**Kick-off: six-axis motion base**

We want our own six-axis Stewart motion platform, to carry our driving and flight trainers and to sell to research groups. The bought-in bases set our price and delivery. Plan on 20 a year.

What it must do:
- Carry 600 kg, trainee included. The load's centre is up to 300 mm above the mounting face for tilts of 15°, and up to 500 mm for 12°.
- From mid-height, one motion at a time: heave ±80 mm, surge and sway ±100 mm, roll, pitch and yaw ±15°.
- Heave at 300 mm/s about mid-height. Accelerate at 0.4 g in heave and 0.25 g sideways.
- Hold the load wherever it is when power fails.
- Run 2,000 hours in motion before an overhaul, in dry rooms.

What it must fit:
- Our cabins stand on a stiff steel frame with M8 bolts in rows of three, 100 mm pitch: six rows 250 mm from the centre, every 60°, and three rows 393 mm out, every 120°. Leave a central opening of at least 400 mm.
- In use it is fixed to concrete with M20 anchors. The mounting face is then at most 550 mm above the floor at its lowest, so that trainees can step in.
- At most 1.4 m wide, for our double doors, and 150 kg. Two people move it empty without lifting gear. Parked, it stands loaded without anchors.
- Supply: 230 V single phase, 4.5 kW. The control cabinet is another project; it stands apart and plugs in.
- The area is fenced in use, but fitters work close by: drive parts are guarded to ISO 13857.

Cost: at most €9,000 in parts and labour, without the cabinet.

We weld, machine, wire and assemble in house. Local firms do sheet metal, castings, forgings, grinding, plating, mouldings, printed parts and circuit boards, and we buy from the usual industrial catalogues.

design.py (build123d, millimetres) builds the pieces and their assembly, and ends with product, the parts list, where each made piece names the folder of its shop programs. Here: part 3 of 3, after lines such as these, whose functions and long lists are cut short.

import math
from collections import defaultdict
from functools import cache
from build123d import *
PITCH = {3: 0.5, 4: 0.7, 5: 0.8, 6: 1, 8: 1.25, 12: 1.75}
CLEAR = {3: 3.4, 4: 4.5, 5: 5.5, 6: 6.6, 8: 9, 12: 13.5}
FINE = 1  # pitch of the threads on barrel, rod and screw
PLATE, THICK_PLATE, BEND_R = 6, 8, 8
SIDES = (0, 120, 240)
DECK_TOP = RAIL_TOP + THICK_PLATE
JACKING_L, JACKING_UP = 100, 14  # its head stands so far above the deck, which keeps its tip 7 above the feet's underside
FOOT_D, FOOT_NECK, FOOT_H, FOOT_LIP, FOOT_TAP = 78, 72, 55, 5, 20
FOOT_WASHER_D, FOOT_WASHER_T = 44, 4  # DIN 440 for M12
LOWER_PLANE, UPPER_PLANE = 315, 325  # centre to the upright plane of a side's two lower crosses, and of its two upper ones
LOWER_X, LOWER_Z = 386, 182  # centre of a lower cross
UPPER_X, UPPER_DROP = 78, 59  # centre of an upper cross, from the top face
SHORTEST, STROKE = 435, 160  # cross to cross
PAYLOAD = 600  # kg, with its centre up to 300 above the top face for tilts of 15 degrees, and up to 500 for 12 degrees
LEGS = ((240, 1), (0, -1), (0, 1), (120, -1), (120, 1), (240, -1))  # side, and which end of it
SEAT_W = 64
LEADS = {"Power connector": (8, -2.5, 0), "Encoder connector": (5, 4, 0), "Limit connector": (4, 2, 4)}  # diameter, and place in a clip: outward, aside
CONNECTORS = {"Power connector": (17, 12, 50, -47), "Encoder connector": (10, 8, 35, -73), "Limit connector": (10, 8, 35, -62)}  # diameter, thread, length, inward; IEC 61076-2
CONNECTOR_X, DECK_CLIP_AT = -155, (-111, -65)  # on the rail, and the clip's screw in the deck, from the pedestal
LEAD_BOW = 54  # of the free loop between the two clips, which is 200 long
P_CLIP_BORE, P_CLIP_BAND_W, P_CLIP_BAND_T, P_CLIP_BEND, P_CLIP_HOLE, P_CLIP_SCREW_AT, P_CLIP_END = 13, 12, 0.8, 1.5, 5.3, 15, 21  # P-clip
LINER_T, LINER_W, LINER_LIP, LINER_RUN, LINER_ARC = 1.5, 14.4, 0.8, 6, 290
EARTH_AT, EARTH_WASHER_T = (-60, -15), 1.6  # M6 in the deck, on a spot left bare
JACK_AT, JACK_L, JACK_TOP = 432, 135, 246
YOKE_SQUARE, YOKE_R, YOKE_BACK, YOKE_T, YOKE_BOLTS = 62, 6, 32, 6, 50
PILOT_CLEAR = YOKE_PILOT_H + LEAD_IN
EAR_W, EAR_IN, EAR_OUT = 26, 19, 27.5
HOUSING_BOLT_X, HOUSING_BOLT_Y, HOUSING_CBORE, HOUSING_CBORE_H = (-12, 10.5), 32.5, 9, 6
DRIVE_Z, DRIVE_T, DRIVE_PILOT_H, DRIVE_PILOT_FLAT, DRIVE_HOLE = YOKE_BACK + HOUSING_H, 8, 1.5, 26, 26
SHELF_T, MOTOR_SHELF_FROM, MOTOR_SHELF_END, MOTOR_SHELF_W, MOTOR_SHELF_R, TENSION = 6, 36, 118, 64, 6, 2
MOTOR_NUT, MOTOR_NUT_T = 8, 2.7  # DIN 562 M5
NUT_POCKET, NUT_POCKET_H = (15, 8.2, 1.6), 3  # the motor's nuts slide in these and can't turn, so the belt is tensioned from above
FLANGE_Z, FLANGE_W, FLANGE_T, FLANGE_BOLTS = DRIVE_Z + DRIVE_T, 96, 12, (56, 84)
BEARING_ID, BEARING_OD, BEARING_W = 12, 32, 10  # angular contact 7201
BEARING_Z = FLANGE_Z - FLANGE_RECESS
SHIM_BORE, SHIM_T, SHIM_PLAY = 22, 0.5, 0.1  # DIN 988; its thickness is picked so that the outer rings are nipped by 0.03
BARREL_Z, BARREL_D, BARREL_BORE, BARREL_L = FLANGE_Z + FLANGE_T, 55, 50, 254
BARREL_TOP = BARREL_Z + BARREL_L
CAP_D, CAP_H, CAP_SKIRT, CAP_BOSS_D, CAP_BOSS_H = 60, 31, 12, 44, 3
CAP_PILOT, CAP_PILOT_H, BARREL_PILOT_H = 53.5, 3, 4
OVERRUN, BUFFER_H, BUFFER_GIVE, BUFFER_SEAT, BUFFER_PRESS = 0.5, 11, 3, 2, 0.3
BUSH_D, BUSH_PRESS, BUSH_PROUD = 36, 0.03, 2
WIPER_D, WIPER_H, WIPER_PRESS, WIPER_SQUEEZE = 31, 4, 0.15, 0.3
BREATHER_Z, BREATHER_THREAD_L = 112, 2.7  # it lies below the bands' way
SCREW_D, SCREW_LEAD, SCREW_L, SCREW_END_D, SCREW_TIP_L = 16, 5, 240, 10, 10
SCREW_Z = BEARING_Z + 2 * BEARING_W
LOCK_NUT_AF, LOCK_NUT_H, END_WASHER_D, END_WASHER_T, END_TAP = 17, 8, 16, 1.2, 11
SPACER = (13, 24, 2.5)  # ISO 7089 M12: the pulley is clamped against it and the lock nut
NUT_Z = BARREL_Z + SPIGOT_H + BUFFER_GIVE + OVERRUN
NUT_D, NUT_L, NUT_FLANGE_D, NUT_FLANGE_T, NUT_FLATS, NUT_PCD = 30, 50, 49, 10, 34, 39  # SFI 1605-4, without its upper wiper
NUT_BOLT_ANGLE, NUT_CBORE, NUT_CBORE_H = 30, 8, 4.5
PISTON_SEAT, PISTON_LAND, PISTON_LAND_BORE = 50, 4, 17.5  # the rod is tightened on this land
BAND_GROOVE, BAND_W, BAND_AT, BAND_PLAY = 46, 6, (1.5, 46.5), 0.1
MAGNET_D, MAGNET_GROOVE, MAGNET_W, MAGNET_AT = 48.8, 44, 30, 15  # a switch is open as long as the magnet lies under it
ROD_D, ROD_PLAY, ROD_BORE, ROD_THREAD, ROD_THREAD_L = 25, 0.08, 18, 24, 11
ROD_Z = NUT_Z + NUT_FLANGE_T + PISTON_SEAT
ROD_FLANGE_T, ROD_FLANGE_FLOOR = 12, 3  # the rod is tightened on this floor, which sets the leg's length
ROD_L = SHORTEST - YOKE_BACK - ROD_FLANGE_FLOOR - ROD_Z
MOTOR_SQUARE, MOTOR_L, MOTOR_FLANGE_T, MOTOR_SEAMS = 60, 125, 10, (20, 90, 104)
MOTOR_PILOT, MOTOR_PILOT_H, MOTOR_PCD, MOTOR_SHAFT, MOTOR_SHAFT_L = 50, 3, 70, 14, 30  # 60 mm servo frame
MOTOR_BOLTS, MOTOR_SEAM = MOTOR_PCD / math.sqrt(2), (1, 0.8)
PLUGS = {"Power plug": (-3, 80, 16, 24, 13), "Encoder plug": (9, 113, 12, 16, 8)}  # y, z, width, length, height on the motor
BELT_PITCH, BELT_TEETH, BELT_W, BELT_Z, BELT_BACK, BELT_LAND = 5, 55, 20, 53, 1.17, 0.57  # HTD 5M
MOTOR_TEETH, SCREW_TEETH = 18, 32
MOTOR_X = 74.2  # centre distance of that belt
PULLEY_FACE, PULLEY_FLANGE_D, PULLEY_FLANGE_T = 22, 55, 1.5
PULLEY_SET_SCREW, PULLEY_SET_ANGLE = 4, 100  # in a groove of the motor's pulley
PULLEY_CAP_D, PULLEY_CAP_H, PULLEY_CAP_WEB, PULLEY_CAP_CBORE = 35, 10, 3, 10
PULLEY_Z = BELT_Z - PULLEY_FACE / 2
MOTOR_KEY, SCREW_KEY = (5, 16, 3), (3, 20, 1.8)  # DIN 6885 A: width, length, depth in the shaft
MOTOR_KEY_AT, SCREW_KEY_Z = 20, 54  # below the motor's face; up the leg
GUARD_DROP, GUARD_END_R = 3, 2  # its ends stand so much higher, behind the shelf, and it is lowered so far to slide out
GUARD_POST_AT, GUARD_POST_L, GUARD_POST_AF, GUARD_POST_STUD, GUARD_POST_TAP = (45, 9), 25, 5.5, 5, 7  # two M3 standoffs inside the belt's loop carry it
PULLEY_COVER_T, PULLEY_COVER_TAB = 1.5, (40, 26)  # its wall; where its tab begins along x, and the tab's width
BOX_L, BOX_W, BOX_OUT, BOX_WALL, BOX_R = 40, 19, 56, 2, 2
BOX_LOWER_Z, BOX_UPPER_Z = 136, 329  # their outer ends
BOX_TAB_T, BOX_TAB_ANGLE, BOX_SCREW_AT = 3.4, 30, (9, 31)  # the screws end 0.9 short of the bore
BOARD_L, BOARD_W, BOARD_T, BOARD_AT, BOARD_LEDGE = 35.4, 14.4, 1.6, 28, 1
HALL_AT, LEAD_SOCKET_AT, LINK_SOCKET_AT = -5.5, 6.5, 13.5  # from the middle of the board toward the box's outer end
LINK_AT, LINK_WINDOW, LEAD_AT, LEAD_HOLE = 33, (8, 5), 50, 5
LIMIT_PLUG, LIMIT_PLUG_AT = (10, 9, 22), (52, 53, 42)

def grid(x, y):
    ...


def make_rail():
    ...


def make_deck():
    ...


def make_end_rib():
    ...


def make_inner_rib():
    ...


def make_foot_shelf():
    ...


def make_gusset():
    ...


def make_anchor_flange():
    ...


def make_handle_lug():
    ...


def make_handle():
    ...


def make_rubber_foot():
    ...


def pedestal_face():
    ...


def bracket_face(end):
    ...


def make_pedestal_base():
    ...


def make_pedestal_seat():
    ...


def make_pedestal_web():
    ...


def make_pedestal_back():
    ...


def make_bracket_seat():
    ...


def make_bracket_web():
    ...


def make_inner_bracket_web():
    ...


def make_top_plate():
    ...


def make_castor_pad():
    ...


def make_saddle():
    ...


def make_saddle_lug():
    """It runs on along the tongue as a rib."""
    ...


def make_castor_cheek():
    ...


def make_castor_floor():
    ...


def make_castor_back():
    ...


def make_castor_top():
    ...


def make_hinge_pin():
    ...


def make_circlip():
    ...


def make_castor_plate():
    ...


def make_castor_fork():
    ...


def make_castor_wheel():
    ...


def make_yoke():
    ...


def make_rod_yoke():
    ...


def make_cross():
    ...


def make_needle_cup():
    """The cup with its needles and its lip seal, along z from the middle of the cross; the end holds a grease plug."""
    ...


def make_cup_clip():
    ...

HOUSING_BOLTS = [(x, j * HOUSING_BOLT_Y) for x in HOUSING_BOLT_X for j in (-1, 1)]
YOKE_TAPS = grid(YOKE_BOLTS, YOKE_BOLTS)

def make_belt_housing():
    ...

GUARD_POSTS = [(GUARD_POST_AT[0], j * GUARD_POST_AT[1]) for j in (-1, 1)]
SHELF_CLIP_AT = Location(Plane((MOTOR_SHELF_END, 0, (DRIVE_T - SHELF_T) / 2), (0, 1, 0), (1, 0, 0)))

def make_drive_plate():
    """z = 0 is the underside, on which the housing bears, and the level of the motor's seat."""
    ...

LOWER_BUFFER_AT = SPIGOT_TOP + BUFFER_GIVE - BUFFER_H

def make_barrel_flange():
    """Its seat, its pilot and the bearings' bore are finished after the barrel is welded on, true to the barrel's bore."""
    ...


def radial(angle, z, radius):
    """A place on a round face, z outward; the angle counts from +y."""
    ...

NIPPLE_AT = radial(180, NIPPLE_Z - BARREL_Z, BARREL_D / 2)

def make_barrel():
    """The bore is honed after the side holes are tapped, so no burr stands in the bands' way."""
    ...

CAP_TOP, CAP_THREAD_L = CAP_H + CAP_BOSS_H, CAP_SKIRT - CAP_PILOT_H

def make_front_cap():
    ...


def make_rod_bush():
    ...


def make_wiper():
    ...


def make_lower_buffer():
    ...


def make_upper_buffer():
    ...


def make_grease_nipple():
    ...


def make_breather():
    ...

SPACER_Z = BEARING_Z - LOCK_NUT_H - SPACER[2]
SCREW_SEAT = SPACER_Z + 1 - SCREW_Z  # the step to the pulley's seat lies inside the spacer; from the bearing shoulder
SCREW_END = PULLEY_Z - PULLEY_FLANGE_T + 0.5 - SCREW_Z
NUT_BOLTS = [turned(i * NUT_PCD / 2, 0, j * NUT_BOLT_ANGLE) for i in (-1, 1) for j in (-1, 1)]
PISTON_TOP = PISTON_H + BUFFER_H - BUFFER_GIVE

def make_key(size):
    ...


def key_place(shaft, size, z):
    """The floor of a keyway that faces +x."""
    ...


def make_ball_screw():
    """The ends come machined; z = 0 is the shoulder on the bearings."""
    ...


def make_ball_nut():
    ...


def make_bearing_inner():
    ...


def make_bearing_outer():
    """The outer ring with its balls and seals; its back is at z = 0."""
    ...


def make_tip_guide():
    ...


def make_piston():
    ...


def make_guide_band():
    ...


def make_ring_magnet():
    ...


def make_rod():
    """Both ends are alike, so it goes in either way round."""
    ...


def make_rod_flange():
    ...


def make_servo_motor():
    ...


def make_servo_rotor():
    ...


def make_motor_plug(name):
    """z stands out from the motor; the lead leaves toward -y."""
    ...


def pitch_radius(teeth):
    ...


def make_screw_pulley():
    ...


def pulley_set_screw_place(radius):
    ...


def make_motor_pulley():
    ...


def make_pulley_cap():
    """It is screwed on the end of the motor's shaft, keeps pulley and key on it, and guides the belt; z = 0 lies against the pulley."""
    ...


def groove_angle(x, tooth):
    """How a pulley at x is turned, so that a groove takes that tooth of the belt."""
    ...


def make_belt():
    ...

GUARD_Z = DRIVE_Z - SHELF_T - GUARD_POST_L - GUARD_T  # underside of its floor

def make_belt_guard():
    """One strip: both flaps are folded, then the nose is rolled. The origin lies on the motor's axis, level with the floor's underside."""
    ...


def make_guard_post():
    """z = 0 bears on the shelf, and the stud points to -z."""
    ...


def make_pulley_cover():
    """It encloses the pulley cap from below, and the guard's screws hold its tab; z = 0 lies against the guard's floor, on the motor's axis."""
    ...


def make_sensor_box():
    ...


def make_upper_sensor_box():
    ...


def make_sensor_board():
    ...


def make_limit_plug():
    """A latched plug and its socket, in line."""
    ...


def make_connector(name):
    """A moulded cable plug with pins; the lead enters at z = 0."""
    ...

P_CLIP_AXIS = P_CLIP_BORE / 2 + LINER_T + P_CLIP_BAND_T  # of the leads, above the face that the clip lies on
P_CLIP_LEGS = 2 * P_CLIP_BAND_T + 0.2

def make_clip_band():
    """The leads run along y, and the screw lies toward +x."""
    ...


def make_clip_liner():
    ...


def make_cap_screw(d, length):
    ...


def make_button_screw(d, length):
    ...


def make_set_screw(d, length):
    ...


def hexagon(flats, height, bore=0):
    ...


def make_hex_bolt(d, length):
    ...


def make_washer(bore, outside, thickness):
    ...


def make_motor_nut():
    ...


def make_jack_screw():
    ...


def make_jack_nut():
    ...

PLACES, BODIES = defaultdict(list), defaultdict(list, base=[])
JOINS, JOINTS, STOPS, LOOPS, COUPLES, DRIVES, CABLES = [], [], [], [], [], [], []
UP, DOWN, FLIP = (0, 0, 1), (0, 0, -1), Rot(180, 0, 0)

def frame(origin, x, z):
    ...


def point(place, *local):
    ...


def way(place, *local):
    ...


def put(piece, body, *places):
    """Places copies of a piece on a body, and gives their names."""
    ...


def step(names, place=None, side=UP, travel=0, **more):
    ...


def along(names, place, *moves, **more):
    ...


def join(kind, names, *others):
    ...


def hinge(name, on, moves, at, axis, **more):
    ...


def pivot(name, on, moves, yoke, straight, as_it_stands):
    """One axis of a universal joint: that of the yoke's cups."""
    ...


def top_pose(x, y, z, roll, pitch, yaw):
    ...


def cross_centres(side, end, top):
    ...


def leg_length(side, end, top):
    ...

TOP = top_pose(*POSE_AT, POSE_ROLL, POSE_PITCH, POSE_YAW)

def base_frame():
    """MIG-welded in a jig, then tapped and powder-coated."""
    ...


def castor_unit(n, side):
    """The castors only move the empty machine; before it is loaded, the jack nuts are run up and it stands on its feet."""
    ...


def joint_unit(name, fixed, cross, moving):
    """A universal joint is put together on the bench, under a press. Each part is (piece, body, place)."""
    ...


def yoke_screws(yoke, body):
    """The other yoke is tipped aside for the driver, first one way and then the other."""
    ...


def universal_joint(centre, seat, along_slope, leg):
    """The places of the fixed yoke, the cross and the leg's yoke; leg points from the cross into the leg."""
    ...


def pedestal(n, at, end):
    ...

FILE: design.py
def cylinder(n, at, rod_at, end):
    """One electric cylinder. at: its frame; rod_at: the same frame, moved and twisted with the rod.

    To reach a belt, the guard's two screws, the pulley cover and the pulley cap come off, and the guard is lowered and slid out under the motor.
    To change it, the top is propped and the leg is unscrewed from its lower yoke; it hangs on its upper joint while the housing comes off.
    """
    case, rod, screw, rotor = f"cylinder {n}", f"rod {n}", f"screw {n}", f"rotor {n}"
    level = lambda z: at * Pos(0, 0, z)
    under = lambda place, z, spots: [place * Pos(x, y, z) * FLIP for x, y in spots]
    spindle, motor = at * Rot(0, 0, groove_angle(0, 46)), at * Pos(MOTOR_X, 0, DRIVE_Z)
    shaft, barrel_at, piston_at = motor * Rot(0, 0, groove_angle(MOTOR_X, 18)), at * Rot(0, 0, 90 - 90 * end), rod_at * Pos(0, 0, NUT_Z + NUT_FLANGE_T)
    tip, cap_z, flange_at = SCREW_Z + SCREW_L + SCREW_TIP_L, BARREL_TOP - CAP_SKIRT, rod_at * Pos(0, 0, SHORTEST - YOKE_BACK - ROD_FLANGE_T)

    ball_screw, nut = put("Ball screw", screw, spindle * Pos(0, 0, SCREW_Z)), put("Ball nut", rod, rod_at * Pos(0, 0, NUT_Z))
    flange, barrel = put("Barrel flange", case, level(FLANGE_Z)), put("Barrel", case, barrel_at * Pos(0, 0, BARREL_Z))
    nipple = put("Grease nipple", case, barrel_at * Pos(0, 0, BARREL_Z) * NIPPLE_AT)
    bearings = [put("Screw bearing outer ring", case, place) + put("Screw bearing inner ring", screw, place) for place in (level(BEARING_Z + BEARING_W), level(BEARING_Z + BEARING_W) * FLIP)]
    shim, cap = put("Bearing shim", case, level(BEARING_Z + 2 * BEARING_W)), put("Front cap", case, level(cap_z))
    lower_buffer, upper_buffer = put("Lower buffer", case, level(FLANGE_Z + LOWER_BUFFER_AT)), put("Upper buffer", case, level(BARREL_TOP + BUFFER_SEAT) * FLIP)
    bush, wiper = put("Rod bush", case, level(BARREL_TOP + BUFFER_SEAT)), put("Wiper", case, level(cap_z + CAP_TOP + BUSH_PROUD - WIPER_H))
    stator, motor_rotor, pulley_at = put("Servo motor", case, motor), put("Servo motor rotor", rotor, shaft), shaft * Pos(0, 0, PULLEY_Z - DRIVE_Z)
    screw_pulley, motor_pulley = put("Screw pulley", screw, spindle * Pos(0, 0, PULLEY_Z)), put("Motor pulley", rotor, pulley_at)
    belt, pulley_end, set_screw_at = put("Belt", case, level(BELT_Z)), PULLEY_Z - PULLEY_FLANGE_T, pulley_at * pulley_set_screw_place(MOTOR_SHAFT / 2 + PULLEY_SET_SCREW)
    plugs = [name for piece, (y, z, *_) in PLUGS.items() for name in put(piece, case, motor * frame((MOTOR_SQUARE / 2, y, z), (0, 1, 0), (1, 0, 0)))]
    join("weld", barrel, *flange)  # TIG with 309L filler, in a jig that clocks the barrel by its breather hole: left or right; the flange is finished afterwards
    join("press", lower_buffer, *flange)
    join("press", upper_buffer + bush, *cap)
    join("press", wiper, *bush)
    join("press", nipple, *barrel)
    join("press", plugs, *stator)  # they are pushed in and latch
    steps = [
        step(ball_screw + nut),
        step(put("Piston", rod, piston_at), at, UP, SCREW_L),
        step(put("Ball nut screw", rod, *under(rod_at, NUT_Z + NUT_CBORE_H, NUT_BOLTS)), at, DOWN, 30),
        step(put("Guide band", rod, *[piston_at * Pos(0, 0, z + BAND_PLAY / 2) for z in BAND_AT]), in_place="opened"),
        step(put("Ring magnet", rod, piston_at * Pos(0, 0, MAGNET_AT + BAND_PLAY / 2)), in_place="opened"),
        step(put("Tip guide", screw, level(tip - SCREW_TIP_L)), at, UP, 20),
        step(put("End washer", screw, level(tip)), at, UP, 20),
        step(put("End screw, thread lock", screw, level(tip + END_WASHER_T)), at, UP, 20),
        step(put("Rod", rod, rod_at * Pos(0, 0, ROD_Z)), at, UP, SCREW_L),
        {"group": f"cap {n}", "steps": [step(cap), step(bush, at, DOWN, 40), step(wiper, at, UP, 15), step(upper_buffer, at, DOWN, 20)]},
        step([f"@cap {n}"], at, UP, STROKE + 80),
        step(put("Rod flange", rod, flange_at), at, UP, 20),  # tightened to 30 N m against the nut's flats, which seats both ends of the rod
        {"group": f"barrel {n}", "steps": [
            step(flange), step(barrel, at, UP, 30), step(nipple, barrel_at, (0, -1, 0), 15), step(lower_buffer, at, UP, BARREL_L),
            step(shim, at, DOWN, 30), *[step(pair, at, DOWN, 30) for pair in bearings],
        ]},
        step([f"@barrel {n}"], at, DOWN, BARREL_TOP),
        step(put("Bearing lock nut", screw, level(BEARING_Z - LOCK_NUT_H)), at, DOWN, 45),
        step(put("Drive plate", case, level(DRIVE_Z)), at, DOWN, 45),
        step(put("Flange screw", case, *under(at, DRIVE_Z, grid(*FLANGE_BOLTS))), at, DOWN, 25),
        step(put("Pulley spacer", screw, level(SPACER_Z)), at, DOWN, 35),
        step(put("Screw key", screw, spindle * key_place(SCREW_END_D, SCREW_KEY, SCREW_KEY_Z)), spindle, (1, 0, 0), 10),
        step(screw_pulley, at, DOWN, 35),
        step(put("End washer", screw, level(pulley_end) * FLIP), at, DOWN, 15),
        step(put("End screw, thread lock", screw, level(pulley_end - END_WASHER_T) * FLIP), at, DOWN, 20),  # the screw is held by its keyed pulley
        {"group": f"motor {n}", "steps": [
            step(stator + motor_rotor), step(put("Motor key", rotor, shaft * key_place(MOTOR_SHAFT, MOTOR_KEY, -MOTOR_KEY_AT)), shaft, (1, 0, 0), 10),
            step(motor_pulley, at, DOWN, 35), step(put("Pulley set screw", rotor, set_screw_at), set_screw_at, UP, 15),
        ]},
        step([f"@motor {n}"], at, UP, 45),
        step(put("Motor nut", case, *under(motor, NUT_POCKET_H - SHELF_T, grid(MOTOR_BOLTS, MOTOR_BOLTS))), at, DOWN, 15),
        step(belt, in_place="wound"),  # it is endless, and is looped over both pulleys with the motor slid in
        # The motor is drawn out in its slots with 240 N, and then its screws are tightened.
        step(put("Motor screw", case, *[motor * Pos(x, y, MOTOR_FLANGE_T) for x, y in grid(MOTOR_BOLTS, MOTOR_BOLTS)]), at, UP, MOTOR_L + 20),
        step(put("Guard post", case, *under(at, DRIVE_Z - SHELF_T, GUARD_POSTS)), at, DOWN, 40),
        step(put("Belt housing", case, level(YOKE_BACK)), at, DOWN, 45),
        step(put("Housing screw", case, *under(at, YOKE_BACK + HOUSING_CBORE_H, HOUSING_BOLTS)), at, DOWN, 50),
        along(put("Belt guard", case, at * Pos(MOTOR_X, 0, GUARD_Z)), at, (0, 0, -GUARD_DROP), (MOTOR_SHELF_END, 0, 0)),
        step(put("Pulley cap", rotor, pulley_at), at, DOWN, 15),
        step(put("Pulley screw, thread lock", rotor, shaft * Pos(0, 0, -MOTOR_SHAFT_L - PULLEY_CAP_WEB) * FLIP), at, DOWN, 35),
        step(put("Pulley cover", case, at * Pos(MOTOR_X, 0, GUARD_Z)), at, DOWN, 20),
        step(put("Guard screw, thread lock", case, *under(at, GUARD_Z - PULLEY_COVER_T, GUARD_POSTS)), at, DOWN, 15),  # they hold guard and cover
        step(put("Breather", case, barrel_at * radial(0, BREATHER_Z, BARREL_D / 2)), barrel_at, (0, 1, 0), 15),
        step(plugs, at, (1, 0, 0), 15),
    ]  # fmt: skip
    for k, (piece, box_at) in enumerate((("Sensor box", barrel_at * Pos(0, 0, BOX_LOWER_Z)), ("Upper sensor box", barrel_at * Pos(0, 0, BOX_UPPER_Z) * Rot(0, 180, 0)))):
        box, board = put(piece, case, box_at), put("Sensor board", case, box_at * frame((0, BOARD_AT, BOX_L / 2), DOWN, (0, 1, 0)))
        join("glue", board, *box)  # with silicone, which also fills the leads' holes and takes their pull; box and board are changed as one
        steps += [{"group": f"sensor {n}.{k + 1}", "steps": [step(box), step(board, box_at, (0, -1, 0), 15)]}, step([f"@sensor {n}.{k + 1}"], box_at, (0, 1, 0), 20)]
        for i in (-1, 1):
            spots = [box_at * radial(i * BOX_TAB_ANGLE, z, BARREL_D / 2 + BOX_TAB_T) for z in BOX_SCREW_AT]
            steps.append(step(put("Sensor screw", case, *spots), spots[0], UP, 10))
    x, y, z = LIMIT_PLUG_AT
    steps.append(step(put("Limit plug", case, at * Pos(x, end * y, z)), at, (0, end, 0), 20))  # it hangs in its two leads

    hinge(screw, case, screw, at.position, at.z_axis.direction)
    hinge(rotor, case, rotor, motor.position, at.z_axis.direction)
    # The rod's twist also moves it along the screw, by 0.014 mm a degree, which the controller corrects; here only the slide is coupled
    COUPLES.append({"follows": screw, "drive": f"leg {n}.slide", "ratio": -360 / SCREW_LEAD, "between": ball_screw + nut, "unit": True})
    COUPLES.append({"follows": rotor, "drive": screw, "between": motor_pulley + screw_pulley, "belt": belt[0]})
    # Through 18 : 32 and a 5 mm lead, at 88 %, the rated thrust takes 70 % of the motor's 1.91 N m, and its 600 W keep that up to 200 mm/s.
    # At 300 mm/s, which is 6,400 rpm, it gives 1,760 N for good, and the rated thrust for the length of a stroke.
    # The drive limits the peak to 3.6 N m; the brake's 2.5 N m hold 5,600 N without any friction in screw and belt.
    DRIVES.append({"joint": f"leg {n}.slide", "by": stator + motor_rotor, "rated": 2650, "peak": 7000, "speed": 300, "brake": True})
    return steps


def leads(n, at, foot, end):
    """The three leads of a leg bend only between their two clips, in one loop of 70 radius, and 60 at least in the rated motions. Gives the steps that fit them."""
    case, steps = f"cylinder {n}", []
    on = lambda body, place, spot, heading: [body, point(place, spot[0], end * spot[1], spot[2]), way(place, heading[0], end * heading[1], heading[2])]
    on_leg = lambda spot, heading: on(case, at, spot, heading)
    on_base = lambda spot, heading: on("base", foot, spot, heading)
    lead = lambda d, finish, *through: CABLES.append({"d": d, "finish": finish, "through": list(through)})
    clip_x, clip_z, deck_y = MOTOR_SHELF_END + P_CLIP_AXIS, DRIVE_Z + SHELF_CLIP_AT.position.Z, DECK_CLIP_AT[1] + P_CLIP_SCREW_AT
    shelf_clip = at * frame((MOTOR_SHELF_END, end * P_CLIP_SCREW_AT, clip_z), (0, -end, 0), (1, 0, 0))
    deck_clip = foot * frame((DECK_CLIP_AT[0], end * deck_y, 0), (0, -end, 0), UP)
    for body, place in ((case, shelf_clip), ("base", deck_clip)):
        steps.append(step(put("Lead clip", body, place) + put("Lead clip liner", body, place), place, UP, 15))
        steps.append(step(put("Clip screw", body, place * Pos(P_CLIP_SCREW_AT, 0, P_CLIP_LEGS)), place, UP, 15))

    def to_connector(name):
        (_, outward, aside), (d, _, _, inward) = LEADS[name], CONNECTORS[name]
        steps.append(step(put(name, "base", foot * frame((CONNECTOR_X, end * inward, d / 2 - THICK_PLATE), UP, (-1, 0, 0))), foot, UP, 20))
        gripped = [on_leg((clip_x + outward, P_CLIP_SCREW_AT + aside, clip_z + k * LINER_W / 2), DOWN) for k in (1, -1)]
        held = [on_base((DECK_CLIP_AT[0] + i * LINER_W / 2, deck_y - outward, P_CLIP_AXIS - aside), (-1, 0, 0)) for i in (1, -1)]
        (_, start, out), (_, stop, back) = gripped[1], held[0]
        bow = [f"lower cross {n}", (start + stop) / 2 + (out - back).normalized() * (LEAD_BOW + aside / 2), (stop - start).normalized()]
        return [*gripped, bow, *held, on_base((CONNECTOR_X, inward, d / 2 - THICK_PLATE), (-1, 0, 0))]

    power, encoder = [(MOTOR_X + MOTOR_SQUARE / 2 + height / 2 + 0.2, end * y, DRIVE_Z + z - length / 2 - 5) for y, z, _, length, height in PLUGS.values()]
    past_plug = on_leg((MOTOR_SHELF_END + 2, encoder[1], power[2]), (1, 0, -3))
    lead(LEADS["Power connector"][0], "black rubber", on_leg(power, DOWN), *to_connector("Power connector"))
    lead(LEADS["Encoder connector"][0], "black rubber", on_leg(encoder, DOWN), past_plug, *to_connector("Encoder connector"))
    x, y, z = LIMIT_PLUG_AT
    d, socket_top = LEADS["Limit connector"][0], BOARD_AT + 8
    lead(d, "white plastic", on_leg((0, socket_top, BOX_LOWER_Z + BOX_L / 2 - LEAD_SOCKET_AT), (0, 1, 0)), on_leg((0, LEAD_AT, BOX_LOWER_Z), DOWN), on_leg((0.7 * x, y + 3, BARREL_Z), (1, 0, -2)), on_leg((x, y, z + LIMIT_PLUG[2] / 2), DOWN))
    beside = MOTOR_SHELF_W / 2 + d
    slack = [on_leg((MOTOR_X - 6, y - 6, 14), (3, -1, 0)), on_leg((MOTOR_X + 22, beside + 6, DRIVE_Z), (1, 0, 4)), on_leg((MOTOR_SHELF_END, beside - 4, BARREL_Z + 4), (1, -1, 0))]
    lead(d, "black rubber", on_leg((x, y, z - LIMIT_PLUG[2] / 2), DOWN), *slack, *to_connector("Limit connector"))
    inside = BOX_L / 2 - LINK_SOCKET_AT  # the link passes beside the white lead
    link = ((d + 0.5, socket_top + d / 2, BOX_LOWER_Z + inside), (0, LINK_AT, BOX_LOWER_Z + BOX_L), (0, LINK_AT, BOX_UPPER_Z - BOX_L), (0, socket_top + d / 2, BOX_UPPER_Z - inside))
    lead(d, "black rubber", *[on_leg(spot, UP) for spot in link])
    return steps


def leg(n, side, end, bracket):
    """Gives the steps on the base, those under the top plate, those that join the two."""
    turn, (lower, upper) = Rot(0, 0, side), cross_centres(side, end, TOP)
    axis, out = (upper - lower).normalized(), (upper - lower).length - SHORTEST
    foot = turn * Pos(end * LOWER_X, -LOWER_PLANE, DECK_TOP) * Rot(0, 0, 90 - 90 * end)
    base_yoke, low_cross, leg_yoke = universal_joint(lower, foot * Location(pedestal_face()), end > 0, axis)
    top_yoke, high_cross, rod_yoke = universal_joint(upper, bracket * Location(bracket_face(end)), False, -axis)
    outward = max((way(leg_yoke * Rot(0, 0, a), 1, 0, 0) for a in (0, 90, 180, 270)), key=way(turn, 0, -1, 0).dot)
    at = frame(lower, outward, axis)
    rod_at = frame(lower + axis * out, max((way(rod_yoke * Rot(0, 0, a), 1, 0, 0) for a in (0, 180)), key=lambda x: -x.Z), axis)
    low, case, rod, high = f"lower cross {n}", f"cylinder {n}", f"rod {n}", f"upper cross {n}"

    pivot(f"lower pivot {n}a", "base", low, base_yoke, way(base_yoke, *UP), way(low_cross, *UP))
    pivot(f"lower pivot {n}b", low, case, leg_yoke, way(low_cross, *UP), axis)
    # The rod is not keyed: the upper joint holds it against the screw's torque.
    JOINTS.append({"name": f"leg {n}", "type": "turn-slide", "on": case, "moves": rod, "at": point(at, 0, 0, BARREL_TOP), "axis": axis, "range": {"slide": [-out, STROKE - out], "turn": [-180, 180]}})
    pivot(f"upper pivot {n}a", rod, high, rod_yoke, -axis, way(high_cross, *UP))
    if n == 1:
        pivot("upper pivot 1b", high, "platform", top_yoke, way(high_cross, *UP), way(top_yoke, *UP))
    else:  # the two cups of the top yoke close the loop; this pivot has the same range as the others
        LOOPS.extend({"between": [high, "platform"], "at": point(top_yoke, i * EAR_IN, 0, 0), "axis": top_yoke.x_axis.direction} for i in (-1, 1))

    built = cylinder(n, at, rod_at, end)
    wound_back = {name: -axis * PILOT_CLEAR for name in BODIES[rod]}
    built += [joint_unit(f"lower joint {n}", ("Yoke", "base", base_yoke), ("Cross", low, low_cross), ("Yoke", case, leg_yoke)), step([f"@lower joint {n}"], at, DOWN, 20), *yoke_screws(leg_yoke, case)]
    below = [*pedestal(n, foot, end), {"group": f"leg {n}", "steps": built}, step([f"@leg {n}"], path=[way(base_yoke, 0, 0, 10), way(turn, 0, -450, 300)]), *yoke_screws(base_yoke, "base")]
    below += leads(n, at, foot, end)
    above = [joint_unit(f"upper joint {n}", ("Yoke", "platform", top_yoke), ("Cross", high, high_cross), ("Rod yoke", rod, rod_yoke)), step([f"@upper joint {n}"], top_yoke, UP, 20), *yoke_screws(top_yoke, "platform")]
    closing = [along(put("Rod flange screw", rod, rod_yoke * Pos(x, y, -YOKE_BACK - ROD_FLANGE_T) * FLIP), rod_yoke, (0, 0, -22), (x, 3 * y, -30)) for x, y in YOKE_TAPS]
    return below, above, closing, wound_back


def machine():
    order = base_frame()
    for n, side in enumerate(SIDES, 1):
        order += castor_unit(n, side)
    plate, brackets = put("Top plate", "platform", TOP), {side: TOP * Rot(0, 0, side) * Pos(0, -UPPER_PLANE, 0) for side in SIDES}
    top, last = [step(plate)], []
    for at in brackets.values():
        webs = put("Bracket web", "platform", at * Pos(0, -SEAT_W / 2, 0) * Rot(90, 0, 0)) + put("Inner bracket web", "platform", at * Pos(0, SEAT_W / 2 + PLATE, 0) * Rot(90, 0, 0))
        seat = put("Bracket seat", "platform", at)
        join("weld", plate + seat, *webs)
        top += [step(webs, at, DOWN, 40), step(seat, at, DOWN, 70)]
    legs = [leg(n, side, end, brackets[side]) for n, (side, end) in enumerate(LEGS, 1)]
    for below, above, closing, _ in legs[-1:] + legs[:-1]:  # side by side; the leg at a side's -1 end goes on first
        order, top, last = order + below, top + above, last + closing
    # The top hangs in a hoist and is set on the shortest leg; then one rod after the other is wound out onto the pilot of its yoke.
    shortest = min(range(6), key=lambda k: leg_length(*LEGS[k], TOP))
    lower, upper = cross_centres(*LEGS[shortest], TOP)
    aside = {name: move for k in range(6) if k != shortest for name, move in legs[k][3].items()}
    return [*order, {"group": "top", "steps": top}, step(["@top"], path=[(upper - lower).normalized() * PILOT_CLEAR, way(TOP, 0, 0, 150)], aside=aside), *last]


def flown(x=0, y=0, z=0, roll=0, pitch=0, yaw=0, seconds=0.7):
    level = LOWER_Z + UPPER_DROP + math.sqrt((SHORTEST + STROKE / 2) ** 2 - (LOWER_X - UPPER_X) ** 2 - (UPPER_PLANE - LOWER_PLANE) ** 2)
    pose = top_pose(x, y, level + z, roll, pitch, yaw)
    return {"move": {f"leg {n}.slide": round(leg_length(*spot, pose) - leg_length(*spot, TOP), 1) for n, spot in enumerate(LEGS, 1)}, "seconds": seconds}


def thread(male, d, pitch, start, end, x=0, y=0):
    return {"male": male, "d": d, "pitch": pitch, "from": [x, y, start], "to": [x, y, end]}


def made(name, material, finish, *threads):
    return name, {"folder": name.lower().replace(" ", "_"), "material": material, "finish": finish, **({"threads": list(threads)} if threads else {})}


def bought(name, what, finish=None, material=None, grams=None, **more):
    return name, {"bought": what, **{key: value for key, value in dict(finish=finish, material=material, grams=grams).items() if value}, **more}


if __name__ == "__main__":
    order = machine()
    copies = lambda name, piece: [place * piece for place in PLACES[name]]
    assembly = Compound(children=[
        *copies("Rail", make_rail()),  # Rail
        *copies("Deck", make_deck()),  # Deck
        *copies("End rib", make_end_rib()),  # End rib
        *copies("Inner rib", make_inner_rib()),  # Inner rib
        *copies("Anchor flange", make_anchor_flange()),  # Anchor flange
        *copies("Foot shelf", make_foot_shelf()),  # Foot shelf
        *copies("Gusset", make_gusset()),  # Gusset
        *copies("Handle lug", make_handle_lug()),  # Handle lug
        *copies("Handle", make_handle()),  # Handle
        *copies("Rubber foot", make_rubber_foot()),  # Rubber foot
        *copies("Foot washer", make_washer(CLEAR[12], FOOT_WASHER_D, FOOT_WASHER_T)),  # Foot washer
        *copies("Foot bolt", make_hex_bolt(12, 25)),  # Foot bolt
        *copies("Jacking screw", make_hex_bolt(12, JACKING_L)),  # Jacking screw
        *copies("Castor pad", make_castor_pad()),  # Castor pad
        *copies("Saddle", make_saddle()),  # Saddle
        *copies("Saddle lug", make_saddle_lug()),  # Saddle lug
        *copies("Saddle screw", make_cap_screw(8, 16)),  # Saddle screw
        *copies("Jack screw", make_jack_screw()),  # Jack screw
        *copies("Jack lock nut", hexagon(18, 10.8, 12)),  # Jack lock nut
        *copies("Jack nut", make_jack_nut()),  # Jack nut
        *copies("Castor cheek", make_castor_cheek()),  # Castor cheek
        *copies("Castor floor", make_castor_floor()),  # Castor floor
        *copies("Castor back", make_castor_back()),  # Castor back
        *copies("Castor top", make_castor_top()),  # Castor top
        *copies("Hinge pin", make_hinge_pin()),  # Hinge pin
        *copies("Hinge circlip", make_circlip()),  # Hinge circlip
        *copies("Castor plate", make_castor_plate()),  # Castor plate
        *copies("Castor fork", make_castor_fork()),  # Castor fork
        *copies("Castor wheel", make_castor_wheel()),  # Castor wheel
        *copies("Castor bolt, thread lock", make_hex_bolt(6, 10)),  # Castor bolt, thread lock
        *copies("Pedestal base", make_pedestal_base()),  # Pedestal base
        *copies("Pedestal seat", make_pedestal_seat()),  # Pedestal seat
        *copies("Pedestal web", make_pedestal_web()),  # Pedestal web
        *copies("Pedestal back", make_pedestal_back()),  # Pedestal back
        *copies("Pedestal bolt", make_hex_bolt(8, 16)),  # Pedestal bolt
        *copies("Shelf bolt", make_hex_bolt(8, 8)),  # Shelf bolt
        *copies("Power connector", make_connector("Power connector")),  # Power connector
        *copies("Encoder connector", make_connector("Encoder connector")),  # Encoder connector
        *copies("Limit connector", make_connector("Limit connector")),  # Limit connector
        *copies("Lead clip", make_clip_band()),  # Lead clip
        *copies("Lead clip liner", make_clip_liner()),  # Lead clip liner
        *copies("Clip screw", make_button_screw(5, 6)),  # Clip screw
        *copies("Earth washer", make_washer(6.4, 12, EARTH_WASHER_T)),  # Earth washer
        *copies("Earth screw", make_hex_bolt(6, 8)),  # Earth screw
        *copies("Top plate", make_top_plate()),  # Top plate
        *copies("Bracket seat", make_bracket_seat()),  # Bracket seat
        *copies("Bracket web", make_bracket_web()),  # Bracket web
        *copies("Inner bracket web", make_inner_bracket_web()),  # Inner bracket web
        *copies("Yoke", make_yoke()),  # Yoke
        *copies("Rod yoke", make_rod_yoke()),  # Rod yoke
        *copies("Yoke screw", make_cap_screw(6, 12)),  # Yoke screw
        *copies("Cross", make_cross()),  # Cross
        *copies("Needle cup", make_needle_cup()),  # Needle cup
        *copies("Cup clip", make_cup_clip()),  # Cup clip
        *copies("Belt housing", make_belt_housing()),  # Belt housing
        *copies("Housing screw", make_cap_screw(5, 40)),  # Housing screw
        *copies("Drive plate", make_drive_plate()),  # Drive plate
        *copies("Barrel flange", make_barrel_flange()),  # Barrel flange
        *copies("Flange screw", make_cap_screw(5, 20)),  # Flange screw
        *copies("Screw bearing outer ring", make_bearing_outer()),  # Screw bearing outer ring
        *copies("Screw bearing inner ring", make_bearing_inner()),  # Screw bearing inner ring
        *copies("Bearing shim", make_washer(SHIM_BORE, BEARING_OD - SHIM_PLAY, SHIM_T)),  # Bearing shim
        *copies("Bearing lock nut", hexagon(LOCK_NUT_AF, LOCK_NUT_H, BEARING_ID)),  # Bearing lock nut
        *copies("Lower buffer", make_lower_buffer()),  # Lower buffer
        *copies("Barrel", make_barrel()),  # Barrel
        *copies("Breather", make_breather()),  # Breather
        *copies("Grease nipple", make_grease_nipple()),  # Grease nipple
        *copies("Front cap", make_front_cap()),  # Front cap
        *copies("Upper buffer", make_upper_buffer()),  # Upper buffer
        *copies("Rod bush", make_rod_bush()),  # Rod bush
        *copies("Wiper", make_wiper()),  # Wiper
        *copies("Ball screw", make_ball_screw()),  # Ball screw
        *copies("Ball nut", make_ball_nut()),  # Ball nut
        *copies("Ball nut screw", make_cap_screw(4, 16)),  # Ball nut screw
        *copies("Tip guide", make_tip_guide()),  # Tip guide
        *copies("End washer", make_washer(4.3, END_WASHER_D, END_WASHER_T)),  # End washer
        *copies("End screw, thread lock", make_cap_screw(4, 10)),  # End screw, thread lock
        *copies("Piston", make_piston()),  # Piston
        *copies("Guide band", make_guide_band()),  # Guide band
        *copies("Ring magnet", make_ring_magnet()),  # Ring magnet
        *copies("Rod", make_rod()),  # Rod
        *copies("Rod flange", make_rod_flange()),  # Rod flange
        *copies("Rod flange screw", make_cap_screw(6, 20)),  # Rod flange screw
        *copies("Servo motor", make_servo_motor()),  # Servo motor
        *copies("Servo motor rotor", make_servo_rotor()),  # Servo motor rotor
        *copies("Motor screw", make_cap_screw(5, 16)),  # Motor screw
        *copies("Motor nut", make_motor_nut()),  # Motor nut
        *copies("Power plug", make_motor_plug("Power plug")),  # Power plug
        *copies("Encoder plug", make_motor_plug("Encoder plug")),  # Encoder plug
        *copies("Motor key", make_key(MOTOR_KEY)),  # Motor key
        *copies("Screw key", make_key(SCREW_KEY)),  # Screw key
        *copies("Motor pulley", make_motor_pulley()),  # Motor pulley
        *copies("Pulley set screw", make_set_screw(PULLEY_SET_SCREW, PULLEY_SET_SCREW)),  # Pulley set screw
        *copies("Pulley cap", make_pulley_cap()),  # Pulley cap
        *copies("Pulley cover", make_pulley_cover()),  # Pulley cover
        *copies("Pulley screw, thread lock", make_cap_screw(5, 12)),  # Pulley screw, thread lock
        *copies("Pulley spacer", make_washer(*SPACER)),  # Pulley spacer
        *copies("Screw pulley", make_screw_pulley()),  # Screw pulley
        *copies("Belt", make_belt()),  # Belt
        *copies("Belt guard", make_belt_guard()),  # Belt guard
        *copies("Guard post", make_guard_post()),  # Guard post
        *copies("Guard screw, thread lock", make_button_screw(3, 6)),  # Guard screw, thread lock
        *copies("Sensor box", make_sensor_box()),  # Sensor box
        *copies("Upper sensor box", make_upper_sensor_box()),  # Upper sensor box
        *copies("Sensor board", make_sensor_board()),  # Sensor board
        *copies("Sensor screw", make_button_screw(3, 5)),  # Sensor screw
        *copies("Limit plug", make_limit_plug()),  # Limit plug
    ])  # fmt: skip

    STEEL, GREY, DARK, BLACK, ZINC = "mild steel S235", "#8f97ab paint", "#33363d paint", "blackened steel", "zinc steel"
    CASTOR = "swivel castor, top plate 77 x 67, 75 x 30 polyurethane, 120 kg"
    BALL_SCREW = f"ball screw and nut SFI 1605-4, 16 x 5, thread {SCREW_L} long, ends machined, C7, 13.5 kN"
    BEARING = "angular contact ball bearing 7201 B 2RS, 12 x 32 x 10, of a matched pair DB with light preload"
    SERVO = "AC servo motor 60 mm frame 220 V 600 W, 1.91 N m at 3000 rpm, 5.7 N m peak, 7000 rpm at most, with 23-bit absolute encoder and 24 V brake 2.5 N m that closes in 20 ms"
    P_CLIP = "P-clip 13 mm, band 12 wide, rubber-lined steel, M5"
    WELDED = (
        "Rail", "Deck", "End rib", "Inner rib", "Anchor flange", "Foot shelf", "Gusset", "Handle lug", "Handle", "Castor pad", "Saddle", "Saddle lug", "Castor cheek", "Castor floor",
        "Castor back", "Castor top", "Pedestal base", "Pedestal seat", "Pedestal web", "Pedestal back", "Top plate", "Bracket seat", "Bracket web", "Inner bracket web",
    )  # fmt: skip
    product = {
        "name": "Six-axis Stewart motion platform, 600 kg",
        "yearly": 20,
        # The machine shakes: screws in metal and the fine threads of cap and rod go in with medium thread lock, which lets go without heat.
        # The sensor screws have a nylon patch instead, which spares the ABS; the earth screws go in dry.
        "pieces": dict([
            *[made(name, STEEL, GREY) for name in WELDED],
            made("Hinge pin", "steel C45", ZINC),
            made("Yoke", "steel C45", BLACK),
            made("Rod yoke", "steel C45", BLACK),
            made("Belt housing", STEEL, BLACK),
            made("Drive plate", STEEL, BLACK),
            made("Belt guard", "steel DC01", BLACK),
            made("Barrel flange", STEEL, DARK),
            made("Barrel", "stainless steel 304", DARK, thread(True, BARREL_D, FINE, BARREL_L - BARREL_PILOT_H, BARREL_L - CAP_SKIRT - 1)),
            made("Front cap", STEEL, BLACK, thread(False, BARREL_D, FINE, 0, CAP_THREAD_L)),
            made("Rod bush", "phosphor bronze", "bronze"),
            made("Lower buffer", "TPU", "#d9a441 plastic"),  # 95 Shore A
            made("Upper buffer", "TPU", "#d9a441 plastic"),
            made("Tip guide", "acetal (POM)", "white plastic"),
            made("Piston", "aluminium 6061-T6", "aluminium", thread(False, ROD_THREAD, FINE, PISTON_TOP, PISTON_SEAT)),
            made("Rod", "steel C45", "chrome", thread(True, ROD_THREAD, FINE, 0, ROD_THREAD_L), thread(True, ROD_THREAD, FINE, ROD_L, ROD_L - ROD_THREAD_L)),
            made("Rod flange", STEEL, BLACK, thread(False, ROD_THREAD, FINE, 0, ROD_FLANGE_T - ROD_FLANGE_FLOOR)),
            made("Pulley cap", "aluminium 6061-T6", "aluminium"),
            made("Pulley cover", "aluminium 6061-T6", "aluminium"),
            made("Sensor box", "ABS", "#2c2e33 plastic"),
            made("Upper sensor box", "ABS", "#2c2e33 plastic"),
            made("Sensor board", "FR4", "green plastic"),
            bought("Rubber foot", "rubber machine foot 78 x 55 with steel insert M12, 3 kN", "#4a4e58 rubber", "rubber", 400, threads=[thread(False, 12, PITCH[12], 0, -FOOT_TAP)]),
            bought("Foot washer", "large washer DIN 440 M12, 44 x 4", ZINC, "mild steel", 43),
            bought("Foot bolt", "ISO4017 M12x25", ZINC),
            bought("Jacking screw", f"ISO4017 M12x{JACKING_L}", ZINC),
            bought("Saddle screw", "ISO4762 M8x16", BLACK),
            bought("Jack screw", f"ROD M12x{JACK_L}", BLACK),  # class 8.8
            bought("Jack lock nut", "ISO4032 M12", ZINC),

            bought("Jack nut", "flange nut M12, smooth, class 8, zinc plated, DIN 6923", ZINC, "steel, class 8", 22, threads=[thread(False, 12, PITCH[12], 0, 12)]),
            bought("Hinge circlip", "shaft circlip DIN 471 16 x 1, groove 15.2 x 1.1", BLACK, "spring steel", 0.8, flexible=True),
            bought("Castor plate", CASTOR, ZINC, "zinc steel", 153),
            bought("Castor fork", CASTOR, ZINC, "zinc steel", 230),
            bought("Castor wheel", CASTOR, "#d8434c plastic", "polyurethane on nylon", 130),
            bought("Castor bolt, thread lock", "ISO4017 M6x10", ZINC),
            bought("Pedestal bolt", "ISO4017 M8x16", ZINC),
            bought("Shelf bolt", "ISO4017 M8x8", ZINC),
            bought("Power connector", "moulded cable plug M12 M-coded, 5 + PE, 630 V 8 A, on a screened high-flex lead 4 x 0.75 + 2 x 0.25 mm2", "black plastic", "TPU and brass", 25),
            bought("Encoder connector", "moulded cable plug M8 A, 8 pins, 30 V 1.5 A, on a shielded high-flex lead", "black plastic", "TPU and brass", 7),
            bought("Limit connector", "moulded cable plug M8 A, 4 pins, 30 V 3 A, on a high-flex lead", "black plastic", "TPU and brass", 7),
            bought("Lead clip", P_CLIP, ZINC, "zinc steel", 5.8),
            bought("Lead clip liner", P_CLIP, "black rubber", "rubber", 1.4, flexible=True),
            bought("Clip screw", "ISO7380 M5x6", BLACK),
            bought("Earth washer", "ISO7089 M6", ZINC),
            bought("Earth screw", "ISO4017 M6x8", ZINC),
            bought("Yoke screw", "ISO4762 M6x12", ZINC),
            bought("Cross", "universal joint cross 20 x 55, carburised and ground", "grey steel", "bearing steel", 70),
            bought("Needle cup", "needle bearing cup 11 x 20 with lip seal", "grey steel", "bearing steel", 22),
            bought("Cup clip", "inside C-clip for a 20 mm cup", BLACK, "spring steel", 1, flexible=True),
            bought("Housing screw", "ISO4762 M5x40", BLACK),
            bought("Flange screw", "ISO4762 M5x20", ZINC),
            bought("Screw bearing outer ring", BEARING, "bright steel", "bearing steel", 26),
            bought("Screw bearing inner ring", BEARING, "bright steel", "bearing steel", 11),
            bought("Bearing shim", "shim ring 22 x 32 x 0.5, steel, DIN 988", "bright steel", "steel", 1.6),
            bought("Bearing lock nut", "self-locking bearing nut M12 x 1", BLACK, "steel", 9, threads=[thread(False, BEARING_ID, FINE, 0, LOCK_NUT_H)]),
            bought("Breather", "breather plug M6 with sintered bronze filter, short thread", "nickel", "brass", 2, threads=[thread(True, 6, PITCH[6], 0, -BREATHER_THREAD_L)]),
            bought("Grease nipple", "flush drive-in grease nipple DIN 3405, for a 6 mm hole", BLACK, "steel", 1),
            bought("Wiper", "rod wiper 25 x 31 x 4, metal case", "black rubber", "rubber NBR", 3),
            bought("Ball screw", BALL_SCREW, "bright steel", "bearing steel", 400, threads=[
                thread(True, SCREW_D, SCREW_LEAD, 0, SCREW_L), thread(True, BEARING_ID, FINE, SCREW_SEAT, 1 - 2 * BEARING_W),
                thread(False, 4, PITCH[4], SCREW_END, SCREW_END + END_TAP), thread(False, 4, PITCH[4], SCREW_L + SCREW_TIP_L, SCREW_L + SCREW_TIP_L - END_TAP)]),
            bought("Ball nut", BALL_SCREW, "grey steel", "bearing steel", 250, threads=[thread(False, SCREW_D, SCREW_LEAD, 0, NUT_L)]),
            bought("Ball nut screw", "ISO4762 M4x16", BLACK),
            bought("End washer", "large or penny washer M4, 16 x 1.2, zinc steel", ZINC, "mild steel", 1.8),
            bought("End screw, thread lock", "ISO4762 M4x10", BLACK),
            bought("Guide band", "PTFE guide band 50 x 46 x 6, split", "#8a6a3a plastic", "PTFE", 5, flexible=True),
            bought("Ring magnet", "split piston magnet ring for a 50 bore, 48.8 x 44 x 30, rubber-bonded NdFeB, north pole outward", "dark grey", "rubber-bonded NdFeB", 54, flexible=True),
            bought("Rod flange screw", "ISO4762 M6x20", BLACK),
            bought("Servo motor", SERVO, DARK, "aluminium", 1450),
            bought("Servo motor rotor", SERVO, "bright steel", "steel", 430, threads=[thread(False, 5, PITCH[5], -MOTOR_SHAFT_L, 11 - MOTOR_SHAFT_L)]),
            bought("Motor screw", "ISO4762 M5x16", BLACK),
            bought("Motor nut", "thin square nut DIN 562 M5", BLACK, "steel", 1, threads=[thread(False, 5, PITCH[5], 0, MOTOR_NUT_T)]),
            bought("Power plug", "keyed servo power and brake plug, 6 poles, 250 V 15 A", "black plastic", "PBT", 11),
            bought("Encoder plug", "keyed servo encoder plug, 7 poles", "black plastic", "PBT", 5),
            bought("Motor key", "feather key 5 x 5 x 16, round ends", "bright steel", "steel C45", 3),
            bought("Screw key", "feather key 3 x 3 x 20, round ends", "bright steel", "steel C45", 1.4),
            bought("Motor pulley", "timing pulley HTD 5M, 18 teeth, 20 mm belt, no hub or flanges, bore 14 with keyway and M4 tapped hole", BLACK, "steel C45", 62, threads=[
                {"male": False, "d": PULLEY_SET_SCREW, "pitch": PITCH[PULLEY_SET_SCREW], "from": pulley_set_screw_place(pitch_radius(MOTOR_TEETH)).position, "to": pulley_set_screw_place(MOTOR_SHAFT / 2).position}]),
            bought("Pulley set screw", "ISO4026 M4x4", BLACK),
            bought("Pulley screw, thread lock", "ISO4762 M5x12", BLACK),
            bought("Pulley spacer", "ISO7089 M12", ZINC),
            bought("Screw pulley", "timing pulley HTD 5M, 32 teeth, 20 mm belt, bore 10, keyway", "aluminium", "aluminium 6061", 120),
            bought("Belt", "timing belt HTD 5M, 20 wide, endless, 275 long, 55 teeth", "black rubber", "rubber", 18, flexible=True),
            bought("Guard post", f"hexagon standoff M3 x {GUARD_POST_L}, male-female, stud {GUARD_POST_STUD} long, {GUARD_POST_AF} across flats", ZINC, "steel", 5, threads=[
                thread(True, 3, PITCH[3], 0, -GUARD_POST_STUD), thread(False, 3, PITCH[3], GUARD_POST_L, GUARD_POST_L - GUARD_POST_TAP)]),
            bought("Guard screw, thread lock", "ISO7380 M3x6", BLACK),
            bought("Sensor screw", "ISO7380 M3x5", BLACK),
            bought("Limit plug", "latched in-line cable plug and socket, 4 poles, 250 V 5 A", "white plastic", "PA6", 3),
        ]),
        "bodies": BODIES,
        "joins": JOINS,
        "joints": JOINTS,
        "stops": STOPS,
        "loops": LOOPS,
        "couples": COUPLES,
        "drives": DRIVES,
        "tools": [{"on": "Top plate-1", "at": TOP.position, "payload_kg": PAYLOAD}],
        "carries": [{"on": ["Top plate-1"], "newtons": round(9.81 * PAYLOAD)}],
        # The cabinet stands apart and is left out; its cables plug into the three connectors that lie on the rail beside each deck.
        # Rails: 230 V single phase, 20 A, through isolator, residual-current breaker, filter and contactor to six fused servo drives with braking resistors;
        # 24 V, 5 A, from the cabinet's fused supply, for brakes and limit switches; 5 V, 0.2 A, from each drive for its encoder.
        # Each leg has five cables, in this order:
        # - motor (3.6 A rated, 7 A at the drive's peak limit, from its drive) and earth on 0.75 mm2, brake (0.4 A, from the drive's brake output) on 0.25 mm2:
        #   Power connector to Power plug, with the screen earthed at both ends;
        # - absolute encoder, to the drive's feedback input: Encoder connector to Encoder plug;
        # - both limit switches (25 mA, normally closed, to the drive's two end-zone inputs): the white lead from the lower Sensor board to the Limit plug,
        #   the lead from there to the Limit connector, and the link between the two Sensor boards.
        # Each motor is earthed through its power lead, and the frame by the cabinet's 4 mm2 earth wires on the Earth screws.
        # The cabinet's two-channel stop button and safety relay stop the legs, drop the brakes and take the torque off all six drives.
        "cables": CABLES,
        "order": order,
        "show": [flown(), flown(z=-100), flown(z=90, seconds=1), flown(roll=15), flown(pitch=-15), flown(yaw=15), flown(x=110), flown(y=-110), {"move": {f"leg {n}.slide": 0 for n in range(1, 7)}, "seconds": 0.7}],
        "spec": {"grams": 125000, "volts": 230, "watts": 4500},
    }  # fmt: skip
